We run an online shop for gripper spares, and packaging firms ask us for flat vacuum suction cups for paper, foil and filled bags.
The cups are wear parts, posted loose in small bags and fitted by the customer.

1. Three sizes are needed, 20, 24 and 40, named by the nominal sealing diameter in mm. Colours: size 20 black; size 24 red and see-through amber; size 40 blue and clear. We expect to sell 50,000 a year of each of these five.
2. On smooth, airtight work at 0.6 bar below atmosphere they must hold 8.5, 11 and 33 N. In a straight lift with a safety factor of 2, that means 0.43, 0.56 and 1.68 kg.
3. Thin film must not block the air passage.
4. Stacks and bags are uneven. The cup must take up 1 mm of height error in the small sizes and 2 mm in size 40, pressing lightly enough not to crease film.
5. Height from the work to the fitting's shoulder, before contact: at most 12 mm for sizes 20 and 24, and 25 mm for size 40.
6. Cups sit side by side. Pressed flat, they must stay within 25, 30 and 48 mm across.
7. We sell cups without fittings. The hollow spigot reaches 6.5 mm from the fitting's shoulder for sizes 20 and 24, and 13 mm for size 40. Its profile within that length is open, but must be stated so that customers can check before they order.
8. If the work snags, the cup must let go of the work before it comes off the fitting, even with paper dust in the joint.
9. Customers change cups by hand, without tools.
10. A cup squashed in the post must recover its shape and seal.

## Design

**What the vacuum asks of each size**

At 0.6 bar (0.06 MPa) the rated forces need an effective area of 8.5 / 0.06 = 142 mm², 183 mm² and 550 mm², or circles of 13.4, 15.3 and 26.5 mm. There is room for that inside the nominal sizes.

The hardest case for the joint with the fitting is a snag. A pull draws the spread lip back in, so the most that suction can then pull is taken as the pressure over the whole sealing edge as moulded: 0.06 × π/4 × 20.5² = 19.8 N, then 27.1 N for 24 mm and 75.4 N for 40 mm. The joint has to beat these figures, not the rated ones.

**Sealing on film without swallowing it**

1. *A flat cup, not a bellows.* A bellows takes up more height error. In size 24, though, the spigot (6.5), the room under its tip (0.8) and the ledge round the port (1.3) use 8.6 of the 12 mm. That leaves 3.4 mm for a fold and a lip, and film would hang unsupported across the fold. A single conical lip gives 1.5, 1.7 and 2.5 mm of stroke as moulded, against the 1 and 2 mm asked.

2. *A thin lip.* Its wall is 0.4 mm at the edge and about 0.5 at the root; in size 40 it goes from 0.5 to about 0.9 mm. Bending stiffness goes with the cube of the wall, so a 0.8 mm lip would be about eight times as stiff in bending as a 0.4 mm one, and likelier to crease film. Laid flat at its full length, the lip reaches about 21.9, 25.4 and 42.2 mm across.

3. *Ribs as the end stop.* On a smooth floor, film would close the port. Rings of ribs 0.5 mm high (0.8 in size 40) hold it off: three rings in the small cups and four in size 40. The innermost ring is 4 mm across inside, and 5 mm in size 40, so film bridges little more than that over the port.

4. *Staggered gaps.* Each ring is cut into four arcs and turned 45° from its neighbour, so each gap faces a rib. With work on the ribs, the narrowest way for air in the small cups is the four inner gaps: 4 × 1.5 × 0.5 = 3 mm². In size 40 every ring leaves 4 × 2 × 0.8 = 6.4 mm². The ports, 3.5 and 5 mm across, are wider than that.

**Staying on the fitting in a snag**

5. *A plain bore on a plain spigot loses.* In size 24, a 4.5 mm bore stretched 16% over a 5.2 mm stem grips at about 2 × 0.6 MPa shear modulus × 0.16 × 0.8 = 0.15 MPa, where 0.8 allows for the 10 mm neck. Over 6.5 mm of length, at a dusty friction of 0.3, it holds 0.15 × π × 5.2 × 6.5 × 0.3 = 5 N against 27 N. A hose clip would hold, but it adds a loose part and a tool.

6. *A groove over a mushroom head.* A groove low in the bore snaps over the spigot's head, and its roof hangs on the head's square back. The groove is 6.5 mm across in a 4.5 mm bore, and 11.5 in an 8 mm bore for size 40. The head overlaps the free bore by (7.5 − 4.5) / 2 = 1.5 mm a side, or 2.5 mm in size 40. The bore above seals on the stem, and the groove's wall makes a second seal on the head.

   The spigot to publish with each cup:

   | | Sizes 20, 24 | Size 40 |
   |---|---|---|
   | Length from shoulder | 6.5 mm | 13 mm |
   | Stem, diameter × length (+0.1 / −0) | 5.2 × 4 mm | 9 × 9 mm |
   | Head, square back (+0.1 / −0) | 7.5 mm | 13 mm |
   | Radius at head's back edge | 0.3 mm | 0.5 mm |
   | Nose, length and tip diameter | 1.9 and 4.3 mm | 3 and 7.8 mm |

7. *Neck wall.* The neck is thinnest beside the groove: 1.6, 1.75 and 2.25 mm, or 40.7, 45.4 and 97.2 mm² of section. Whole-lip suction puts 19.8 / 40.7 = 0.49 MPa there, then 0.60 and 0.78 MPa. Silicone of this grade bears about 7 MPa, so the neck would roll out over the head long before it tore. The groove's inside corners have a 0.5 mm radius, so that no tear starts there.

8. *One seat.* At nominal sizes the roof lies one stem length below the neck's top, so the top rests on the fitting's shoulder without play. The spigot's tip stays 0.6, 0.8 and 1.5 mm clear of the ledge round the port. The shoulder therefore sets the height, not the tip.

The small necks also carry two beads, 0.25 mm proud, which mate with nothing.

**One rubber for five colours**

9. *Silicone, 50 Shore A.* It can be clear, tinted or opaque, so one compound and one shrinkage serve the range, with one mould a size. It springs back well after long squashing. Nitrile would suit users who must keep silicone off their work, but it can't give the clear cup. None of these five cups is silicone-free.

10. *Compression moulding.* Injecting liquid silicone is faster per shot, but needs a dearer tool and a purge at each colour change. Compression needs only charges of another colour. With 16 nests for sizes 20 and 24 and 12 for size 40, the year takes 150,000 / 16 + 100,000 / 12 = 17,700 lifts. At 3 minutes each that is about 890 press hours, which one press can do.

**Making**

- The mould parts at the lip's outer corner, one lip wall away from the sealing edge, so flash stays off the seal.
- The upper plate forms the neck and the outer cone; the lower plate forms the polished inner cone and the ribs.
- A collar on the bore pin forms the groove. Stripping stretches the bore by 6.5 / 4.5 = 1.44 times. The neck can't swell inside its nest, so the pins slide and push the necks clear before the cups come off.
- The bore has no draft, because it seals on the stem. On the small cups the pin's head leaves a 0.05 mm step on the neck's top.
- The overflow ring and the button in the port are torn off, and the cups are post-cured.
- Each lip is checked for nicks and each port for light, and bores from every nest are gauged.

**Fitting and changing**

1. Check the spigot against the table. A plain one won't lock.
2. Wipe any oil off it, then wet it with alcohol, never oil or soap, which would stay in the joint and weaken its hold.
3. Back the ribbed face with a thumb or a flat pad and push until the head snaps in and the neck meets the shoulder.
4. Tug the neck, let it dry, and test on glass.
5. Pull a cup off by its neck once it is worn or past its stated life.

The cup has no cables or moving parts. The valve and filter belong to the gripper.

**Check against the brief**

1. Sizes, colours, volume: met. The sealing edges are 20.5, 24 and 40 mm.
2. Holding force: to be tested. Estimates are 10.5, 12.9 and 37 N on airtight work. Porous paper leaks, so there the force depends on the pump. A lift at 1 g of upward acceleration uses up the safety factor. For such lifts the sales page halves the load on each cup, to 0.22, 0.28 and 0.84 kg, which takes twice as many cups for the same bag.
3. Air passage: to be tested on the thinnest film. The ribs leave 3 and 6.4 mm² open.
4. Height error: 1.5, 1.7 and 2.5 mm as moulded. To be tested on the fitting, where the head dishes the face by an estimated 0.4 to 0.5 mm. A stroke of 2.3 mm would leave size 40 only 1.8 to 1.9 mm, a miss, so it has 2 + 0.5 = 2.5 mm, which makes the cup 0.2 mm taller. Neither it nor size 20, at 1.5 − 0.5 = 1.0 mm, has any to spare, so the dishing must be measured before the strokes are fixed. Creasing is to be tested too.
5. Height: met, at 10, 10.8 and 20.8 mm against 12, 12 and 25 mm.
6. Width pressed flat: met, at about 22, 25.5 and 42 mm against 25, 30 and 48 mm.
7. Spigot: met, with lengths kept and the profile stated. The price is that customers with plain spigots need new fittings, so the table belongs on the sales page.
8. Snag: to be tested. Dusty pull-off is estimated at 34, 40 and 108 N against 19.8, 27.1 and 75.4 N. Sizes 24 and 40 have the least margin, about 1.5 and 1.4 times. With aged rubber and an oily or oversize bore, size 24 may fall to 21 to 24 N, and by the same share size 20 to 18 to 20 N and size 40 to 57 to 65 N, so each could then come off first. Before release, pull-off tests on aged, dusty cups with the widest bore let through must set how long a cup may stay in use. Wider bores are scrapped, and oil is wiped off the spigot before fitting. After the radii, only 0.2 mm of the small cups' roof is truly flat.
9. Change by hand: to be tested. Size 40 is the doubtful one, since the catch that holds it in a snag also makes it hard to pull off: an estimated 108 N even with dust, on a 16 mm neck. If hands can't manage that, the head and groove must change before release, and the snag must be worked out again.
10. Recovery after posting: to be tested, with cups squashed flat for some weeks. A nicked lip won't recover.

design.py (build123d, millimetres) builds the pieces and their assembly, and ends with product, the parts list, where each made piece names the folder of its shop programs. Its other words: bodies: what moves as one, the first standing still; joints: a tree, each at 0 in the pose drawn; order: each copy with the way it comes from, and how far; show: about six seconds of the product at work; part_of: the larger machine; limbs: a latch, tab or flap that bends as part of its piece; yearly: how many are made in a year; spec: the ratings, loads, sizes and flows of such a product; tools: tool points with their payload.

FILE: design.py
"""Flat vacuum suction cups for paper and film: sizes 20, 24 and 40 in five colours.

Each cup is one silicone moulding and is sold without a fitting. Its neck is pushed onto the spigot of a gripper.
The thin lip seals on the work; air leaves between the ribs, through the port and up the bore; the lip
flattens until the work lies on the ribs, and springs back when the cup is vented.

A groove low in the bore snaps over the spigot's mushroom head. Its flat roof hangs on the back of the head,
and the bore above it seals on the stem, so that in a snag the vacuum lets go before the cup comes off.
The bore is wetted with alcohol for fitting, never with oil or soap. A worn cup is pulled off by hand.
"""

from dataclasses import dataclass
from math import asin, atan2, copysign, cos, degrees, hypot, radians, sin, tan

from build123d import *


EDGE_R = 0.2  # both edges of the neck's top
SHOULDER_R = 0.4
RIM_ANGLE = 38  # the lip's end face leans so far from the axis
BEAD_R = 0.3
BEAD_PROUD = 0.25
BEADS = (1.25, 2.25)  # centres, below the neck's top
SEAM_D = 7  # fine ring on top of the beaded necks, left by the head of the mould's bore pin
SEAM_STEP = 0.05
GROOVE_R = 0.5  # inside corners of the groove in the bore
CATCH_R = 0.3  # edge between the groove's roof and the bore
ARCS = 4  # ribs in a ring; the gaps of one ring face the ribs of the next
RIB_CORNER = 0.3  # radius at a rib's ends, in rib widths
RIB_EDGE = 0.15  # radius round a rib's tip, in rib widths

VACUUM_BAR = 0.6
SAFETY = 2  # on the holding force, for a straight lift
GRAVITY = 9.81


@dataclass(frozen=True)
class Spigot:
    """What the gripper's fitting must offer: a mushroom nipple with a square back. A plain spigot doesn't lock the cup."""

    length: float  # from the fitting's shoulder to the tip
    stem_d: float  # +0.1 / -0; it stretches the bore, and seals
    stem_l: float  # +0.1 / -0, from the fitting's shoulder to the back of the head
    head_d: float  # +0.1 / -0; it stretches the groove, and leaves no play
    head_r: float  # polished radius at the back of the head, which must not cut the cup
    nose: float  # length of the lead-in, which tapers from the head to 0.2 under the bore


SMALL_SPIGOT = Spigot(length=6.5, stem_d=5.2, stem_l=4, head_d=7.5, head_r=0.3, nose=1.9)  # on M5 or G1/8 fittings
LARGE_SPIGOT = Spigot(length=13, stem_d=9, stem_l=9, head_d=13, head_r=0.5, nose=3)  # on larger fittings


@dataclass(frozen=True)
class Cup:
    """One size. Its axis is z, the sealing edge lies in z = 0 and the neck points up."""

    lip_d: float  # sealing edge
    lip_t: float  # wall at that edge; it thickens toward the root
    height: float
    stroke: float  # from the sealing edge up to the rib tips
    neck_d: float
    neck_h: float
    root_r: float  # blend from neck to shoulder
    beads: tuple
    seam: bool
    shoulder_d: float
    bore_d: float  # no draft, since it seals on the spigot's stem
    spigot: Spigot
    groove_d: float  # takes the spigot's head
    groove_w: float  # straight wall under its roof; from there it tapers down to the ledge
    tip_room: float  # from the spigot's tip down to the ledge round the port
    port_d: float
    face_d: float  # flat that carries the ribs
    rib_w: float
    rib_h: float
    rings: tuple  # (mean diameter, width of the gaps), from the port outward
    newtons: float  # rated holding force at VACUUM_BAR, on smooth and airtight work
    grams: float

    @property
    def shoulder_z(self):
        return self.height - self.neck_h

    @property
    def roof_z(self):
        return self.height - self.spigot.stem_l

    @property
    def ledge_z(self):
        return self.height - self.spigot.length - self.tip_room

    @property
    def face_z(self):
        return self.stroke + self.rib_h

    @property
    def rim(self):
        """Radius and height of the lip's outer corner, where the mould parts."""
        return self.lip_d / 2 + self.lip_t * sin(radians(RIM_ANGLE)), self.lip_t * cos(radians(RIM_ANGLE))


CUP_20 = Cup(
    lip_d=20.5, lip_t=0.4, height=10, stroke=1.5,  # the lip spreads to 22
    neck_d=9.7, neck_h=6.6, root_r=0.5, beads=BEADS, seam=True, shoulder_d=14,
    bore_d=4.5, spigot=SMALL_SPIGOT, groove_d=6.5, groove_w=1, tip_room=0.6,
    port_d=3.5, face_d=15.6,
    rib_w=1, rib_h=0.5, rings=((5, 1.5), (9, 2), (13, 2)),
    newtons=8.5, grams=1.5,
)
CUP_24 = Cup(
    lip_d=24, lip_t=0.4, height=10.8, stroke=1.7,  # the lip spreads to 25.5
    neck_d=10, neck_h=7.3, root_r=1, beads=BEADS, seam=True, shoulder_d=16.4,
    bore_d=4.5, spigot=SMALL_SPIGOT, groove_d=6.5, groove_w=1, tip_room=0.8,
    port_d=3.5, face_d=18,
    rib_w=1, rib_h=0.5, rings=((5, 1.5), (10, 2), (14.5, 2)),
    newtons=11, grams=1.1,
)
CUP_40 = Cup(
    lip_d=40, lip_t=0.5, height=20.8, stroke=2.5,  # the lip spreads to 42
    neck_d=16, neck_h=14.5, root_r=0.6, beads=(), seam=False, shoulder_d=27,
    bore_d=8, spigot=LARGE_SPIGOT, groove_d=11.5, groove_w=1.5, tip_room=1.5,
    port_d=5, face_d=31.2,
    rib_w=1.5, rib_h=0.8, rings=((6.5, 2), (12, 2), (18, 2), (24, 2)),
    newtons=33, grams=5.2,
)

BLUE_XY, BLACK_XY = (-21, 46), (24, 58)
RED_XY, AMBER_XY, CLEAR_XY = (-40, -46), (0, -55), (40, -46)
AMBER_HEADING = -54
AMBER_SPIN = 25
LIFT = 12  # travel of the gripper, which is no limit of the cup's
LIP_SECTORS = 12  # the lip is one unbroken ring that stretches; only its motion is given sector by sector


def moulding(cup):
    with BuildPart() as part:
        # Neck, floor and lip
        with BuildSketch(Plane.XZ):
            with BuildLine():
                mouth, foot = (cup.bore_d / 2, cup.height), (cup.bore_d / 2, cup.ledge_z)
                FilletPolyline(
                    mouth,
                    (cup.neck_d / 2, cup.height),
                    (cup.neck_d / 2, cup.shoulder_z),
                    (cup.shoulder_d / 2, cup.shoulder_z),
                    cup.rim,
                    radius=(EDGE_R, cup.root_r, SHOULDER_R),
                )
                Polyline(
                    cup.rim,
                    (cup.lip_d / 2, 0),
                    (cup.face_d / 2, cup.face_z),
                    (cup.port_d / 2, cup.face_z),
                    (cup.port_d / 2, cup.ledge_z),
                    foot,
                )
                # Bore, with the groove for the spigot's head
                FilletPolyline(
                    foot,
                    (cup.groove_d / 2, cup.roof_z - cup.groove_w),
                    (cup.groove_d / 2, cup.roof_z),
                    (cup.bore_d / 2, cup.roof_z),
                    mouth,
                    radius=(GROOVE_R, GROOVE_R, CATCH_R),
                )
            make_face()
            for depth in cup.beads:
                with Locations((cup.neck_d / 2 + BEAD_PROUD - BEAD_R, cup.height - depth)):
                    Circle(BEAD_R)
        revolve(axis=Axis.Z)

        # Top of the neck: the seam, and the rounded mouth of the bore
        if cup.seam:
            with BuildSketch(Plane.XY.offset(cup.height)):
                Circle(SEAM_D / 2)
            extrude(amount=-SEAM_STEP, mode=Mode.SUBTRACT)
        fillet(part.edges().filter_by(GeomType.CIRCLE).sort_by_distance((0, 0, cup.height))[0], EDGE_R)

        # Ribs: they keep film out of the port, and their gaps lead the vacuum to the whole face
        for i, (ring_d, gap) in enumerate(cup.rings):
            with BuildSketch(Plane.XY.offset(cup.face_z)) as ring:
                Circle((ring_d + cup.rib_w) / 2)
                Circle((ring_d - cup.rib_w) / 2, mode=Mode.SUBTRACT)
                with PolarLocations(ring_d / 2, ARCS, start_angle=i * 180 / ARCS):
                    Rectangle(2 * cup.rib_w, gap, mode=Mode.SUBTRACT)
                fillet(ring.vertices(), RIB_CORNER * cup.rib_w)
            extrude(amount=-cup.rib_h)
        tips = part.faces().filter_by(Plane.XY).group_by(Axis.Z)[0]
        fillet(tips.edges(), RIB_EDGE * cup.rib_w)
    return part.part


def make_cup_20():
    return moulding(CUP_20)


def make_cup_24():
    return moulding(CUP_24)


def make_cup_40():
    return moulding(CUP_40)


def on_its_side(cup):
    rim_r, rim_z = cup.rim
    across, along = rim_r - (cup.neck_d / 2 - EDGE_R), cup.height - EDGE_R - rim_z
    lean = atan2(across, along) - asin(EDGE_R / hypot(across, along))
    return Pos(0, 0, rim_r * cos(lean) + rim_z * sin(lean)) * Rot(X=-90 - degrees(lean))


BLUE_AT = Pos(*BLUE_XY, CUP_40.height) * Rot(X=180)
BLACK_AT = Pos(*BLACK_XY)
RED_AT = Pos(*RED_XY)
AMBER_AT = Pos(*AMBER_XY) * Rot(Z=AMBER_HEADING) * on_its_side(CUP_24) * Rot(Z=AMBER_SPIN)
CLEAR_AT = Pos(*CLEAR_XY)

if __name__ == "__main__":
    cup_20, cup_24, cup_40 = make_cup_20(), make_cup_24(), make_cup_40()
    assembly = Compound(children=[
        BLUE_AT * cup_40,  # Blue cup 40-1
        BLACK_AT * cup_20,  # Black cup 20-1
        RED_AT * cup_24,  # Red cup 24-1
        AMBER_AT * cup_24,  # Amber cup 24-1
        CLEAR_AT * cup_40,  # Clear cup 40-1
    ])


def point(place, x=0, y=0, z=0):
    return list((place * Pos(x, y, z)).position)


def way(place, x=0, y=0, z=0):
    return list((place * Pos(x, y, z)).position - place.position)


def lip(piece, cup, place):
    """The lip, bending at its root through the whole stroke, until it lies flat in the plane of the rib tips."""
    rim_r, rim_z = cup.rim
    slope = atan2(cup.shoulder_z - rim_z, rim_r - cup.shoulder_d / 2)
    root_z = cup.face_z - 0.01
    root_r = rim_r - (root_z - rim_z) / tan(slope)
    reach = cup.lip_d / 2 - root_r
    fold = atan2(root_z, reach) - asin((root_z - cup.stroke) / hypot(root_z, reach))
    past_ribs = (cup.rings[-1][0] + cup.rib_w) / 2 + 0.1
    split = past_ribs * sin(radians(45))

    def span(side):
        """Reach of a sector along x or y: next to that axis, on the diagonal, or next to the other axis."""
        ends = (past_ribs, cup.lip_d) if abs(side) > 0.9 else (split, cup.lip_d) if abs(side) > 0.5 else (0, split)
        return sorted(copysign(end, side) for end in ends)

    sectors = []
    for i in range(LIP_SECTORS):
        angle = radians((i + 0.5) * 360 / LIP_SECTORS)
        x, y = cos(angle), sin(angle)
        sectors.append({
            "name": f"{piece}-lip {i + 1}",
            "of": f"{piece}-1",
            "box": list(zip(span(x), span(y), (-cup.lip_t, root_z))),
            "at": point(place, root_r * x, root_r * y, root_z),
            "axis": way(place, y, -x),
            "range": [0, round(degrees(fold))],
        })
    return sectors


def flat(sectors):
    return {sector["name"]: sector["range"][1] for sector in sectors}


CUPS = {
    "blue": ("Blue cup 40", CUP_40, BLUE_AT),
    "black": ("Black cup 20", CUP_20, BLACK_AT),
    "red": ("Red cup 24", CUP_24, RED_AT),
    "amber": ("Amber cup 24", CUP_24, AMBER_AT),
    "clear": ("Clear cup 40", CUP_40, CLEAR_AT),
}
ON_THEIR_LIPS = ("black", "red", "clear")
LIPS = {body: lip(*CUPS[body]) for body in CUPS}
LIPS["amber"] = [{**sector, "after": {"amber feed": LIFT}} for sector in LIPS["amber"]]
SECTORS = [sector for sectors in LIPS.values() for sector in sectors]


def feed(body, travel, **more):
    """The gripper's motion along a cup's axis, toward the work."""
    _, cup, place = CUPS[body]
    return {"name": f"{body} feed", "type": "slide", "on": "blue", "moves": body, "loose": True,
            "at": point(place, z=cup.height), "axis": way(place, z=-1), "range": travel, **more}


FLAT = flat(SECTORS)
RELAXED = dict.fromkeys(FLAT, 0)
PRESSED = {f"{body} feed": CUPS[body][1].stroke for body in ON_THEIR_LIPS}
LIFTED = dict.fromkeys(PRESSED, -LIFT)
TOUCHING = dict.fromkeys(PRESSED, 0)

product = {
    "name": "Flat vacuum suction cups for paper and film, sizes 20, 24 and 40",
    "yearly": 50000,  # of each cup; an estimate
    "part_of": "vacuum gripper",
    # One mould for each size serves all its colours. The colour is pigment in silicone of 50 Shore A, and no coat
    "pieces": {
        "Blue cup 40": {"folder": "cup_40", "material": "silicone", "finish": "#2f9cf0 rubber"},
        "Black cup 20": {"folder": "cup_20", "material": "silicone", "finish": "black rubber"},
        "Red cup 24": {"folder": "cup_24", "material": "silicone", "finish": "translucent #d02a28 rubber"},
        "Amber cup 24": {"folder": "cup_24", "material": "silicone", "finish": "translucent #f2bc5c rubber"},
        "Clear cup 40": {"folder": "cup_40", "material": "silicone", "finish": "translucent #eef2fb rubber"},
    },
    "bodies": {body: [f"{piece}-1"] for body, (piece, _, _) in CUPS.items()},
    "joints": [
        *(feed(body, [-LIFT, CUPS[body][1].stroke], after=flat(LIPS[body])) for body in ON_THEIR_LIPS),  # down until the ribs land
        feed("amber", [0, LIFT]),  # toward the side of a bag
    ],
    # The sectors are no pieces: the lip bends as one ring without slits, and ends 0.3 to 0.5 narrower than they do
    "limbs": SECTORS,
    "tools": [
        {"on": f"{piece}-1", "at": point(place, z=cup.stroke), "payload_kg": round(cup.newtons / SAFETY / GRAVITY, 2)}
        for piece, cup, place in CUPS.values()
    ],
    "order": [{"put": [f"{piece}-1"], "from": [0, 0, 1], "travel": cup.lip_d} for piece, cup, _ in CUPS.values()],
    "show": [
        {"move": {"amber feed": LIFT}, "seconds": 0.6},  # approach
        {"move": {**PRESSED, **FLAT}, "seconds": 1.4},  # seal and evacuate
        {"move": LIFTED, "seconds": 1},  # lift
        {"move": PRESSED, "seconds": 1},  # set down
        {"move": {**TOUCHING, **RELAXED}, "seconds": 0.8},  # vent: the lips spring back
        {"move": {**LIFTED, "amber feed": 0}, "seconds": 0.7},  # leave
        {"move": TOUCHING, "seconds": 0.7},  # come down on the next sheet
    ],
    "spec": {
        "grams": round(sum(cup.grams for _, cup, _ in CUPS.values()), 1),
        "loads": [
            {"on": f"{piece}-1", "newtons": cup.newtons, "way": way(place, z=-1), "at": point(place, z=cup.face_z)}
            for piece, cup, place in CUPS.values()
        ],
        # The valve is the gripper's. With work on the ribs, their gaps are the narrowest way: 3 mm2, and 6.4 in size 40
        "flows": [
            {"of": "air", "bar": -VACUUM_BAR, "in": point(place, x=cup.face_d / 2, z=cup.stroke / 2),
             "out": point(place, z=cup.height - cup.bore_d / 4), "bore": cup.port_d}
            for _, cup, place in CUPS.values()
        ],
    },
}
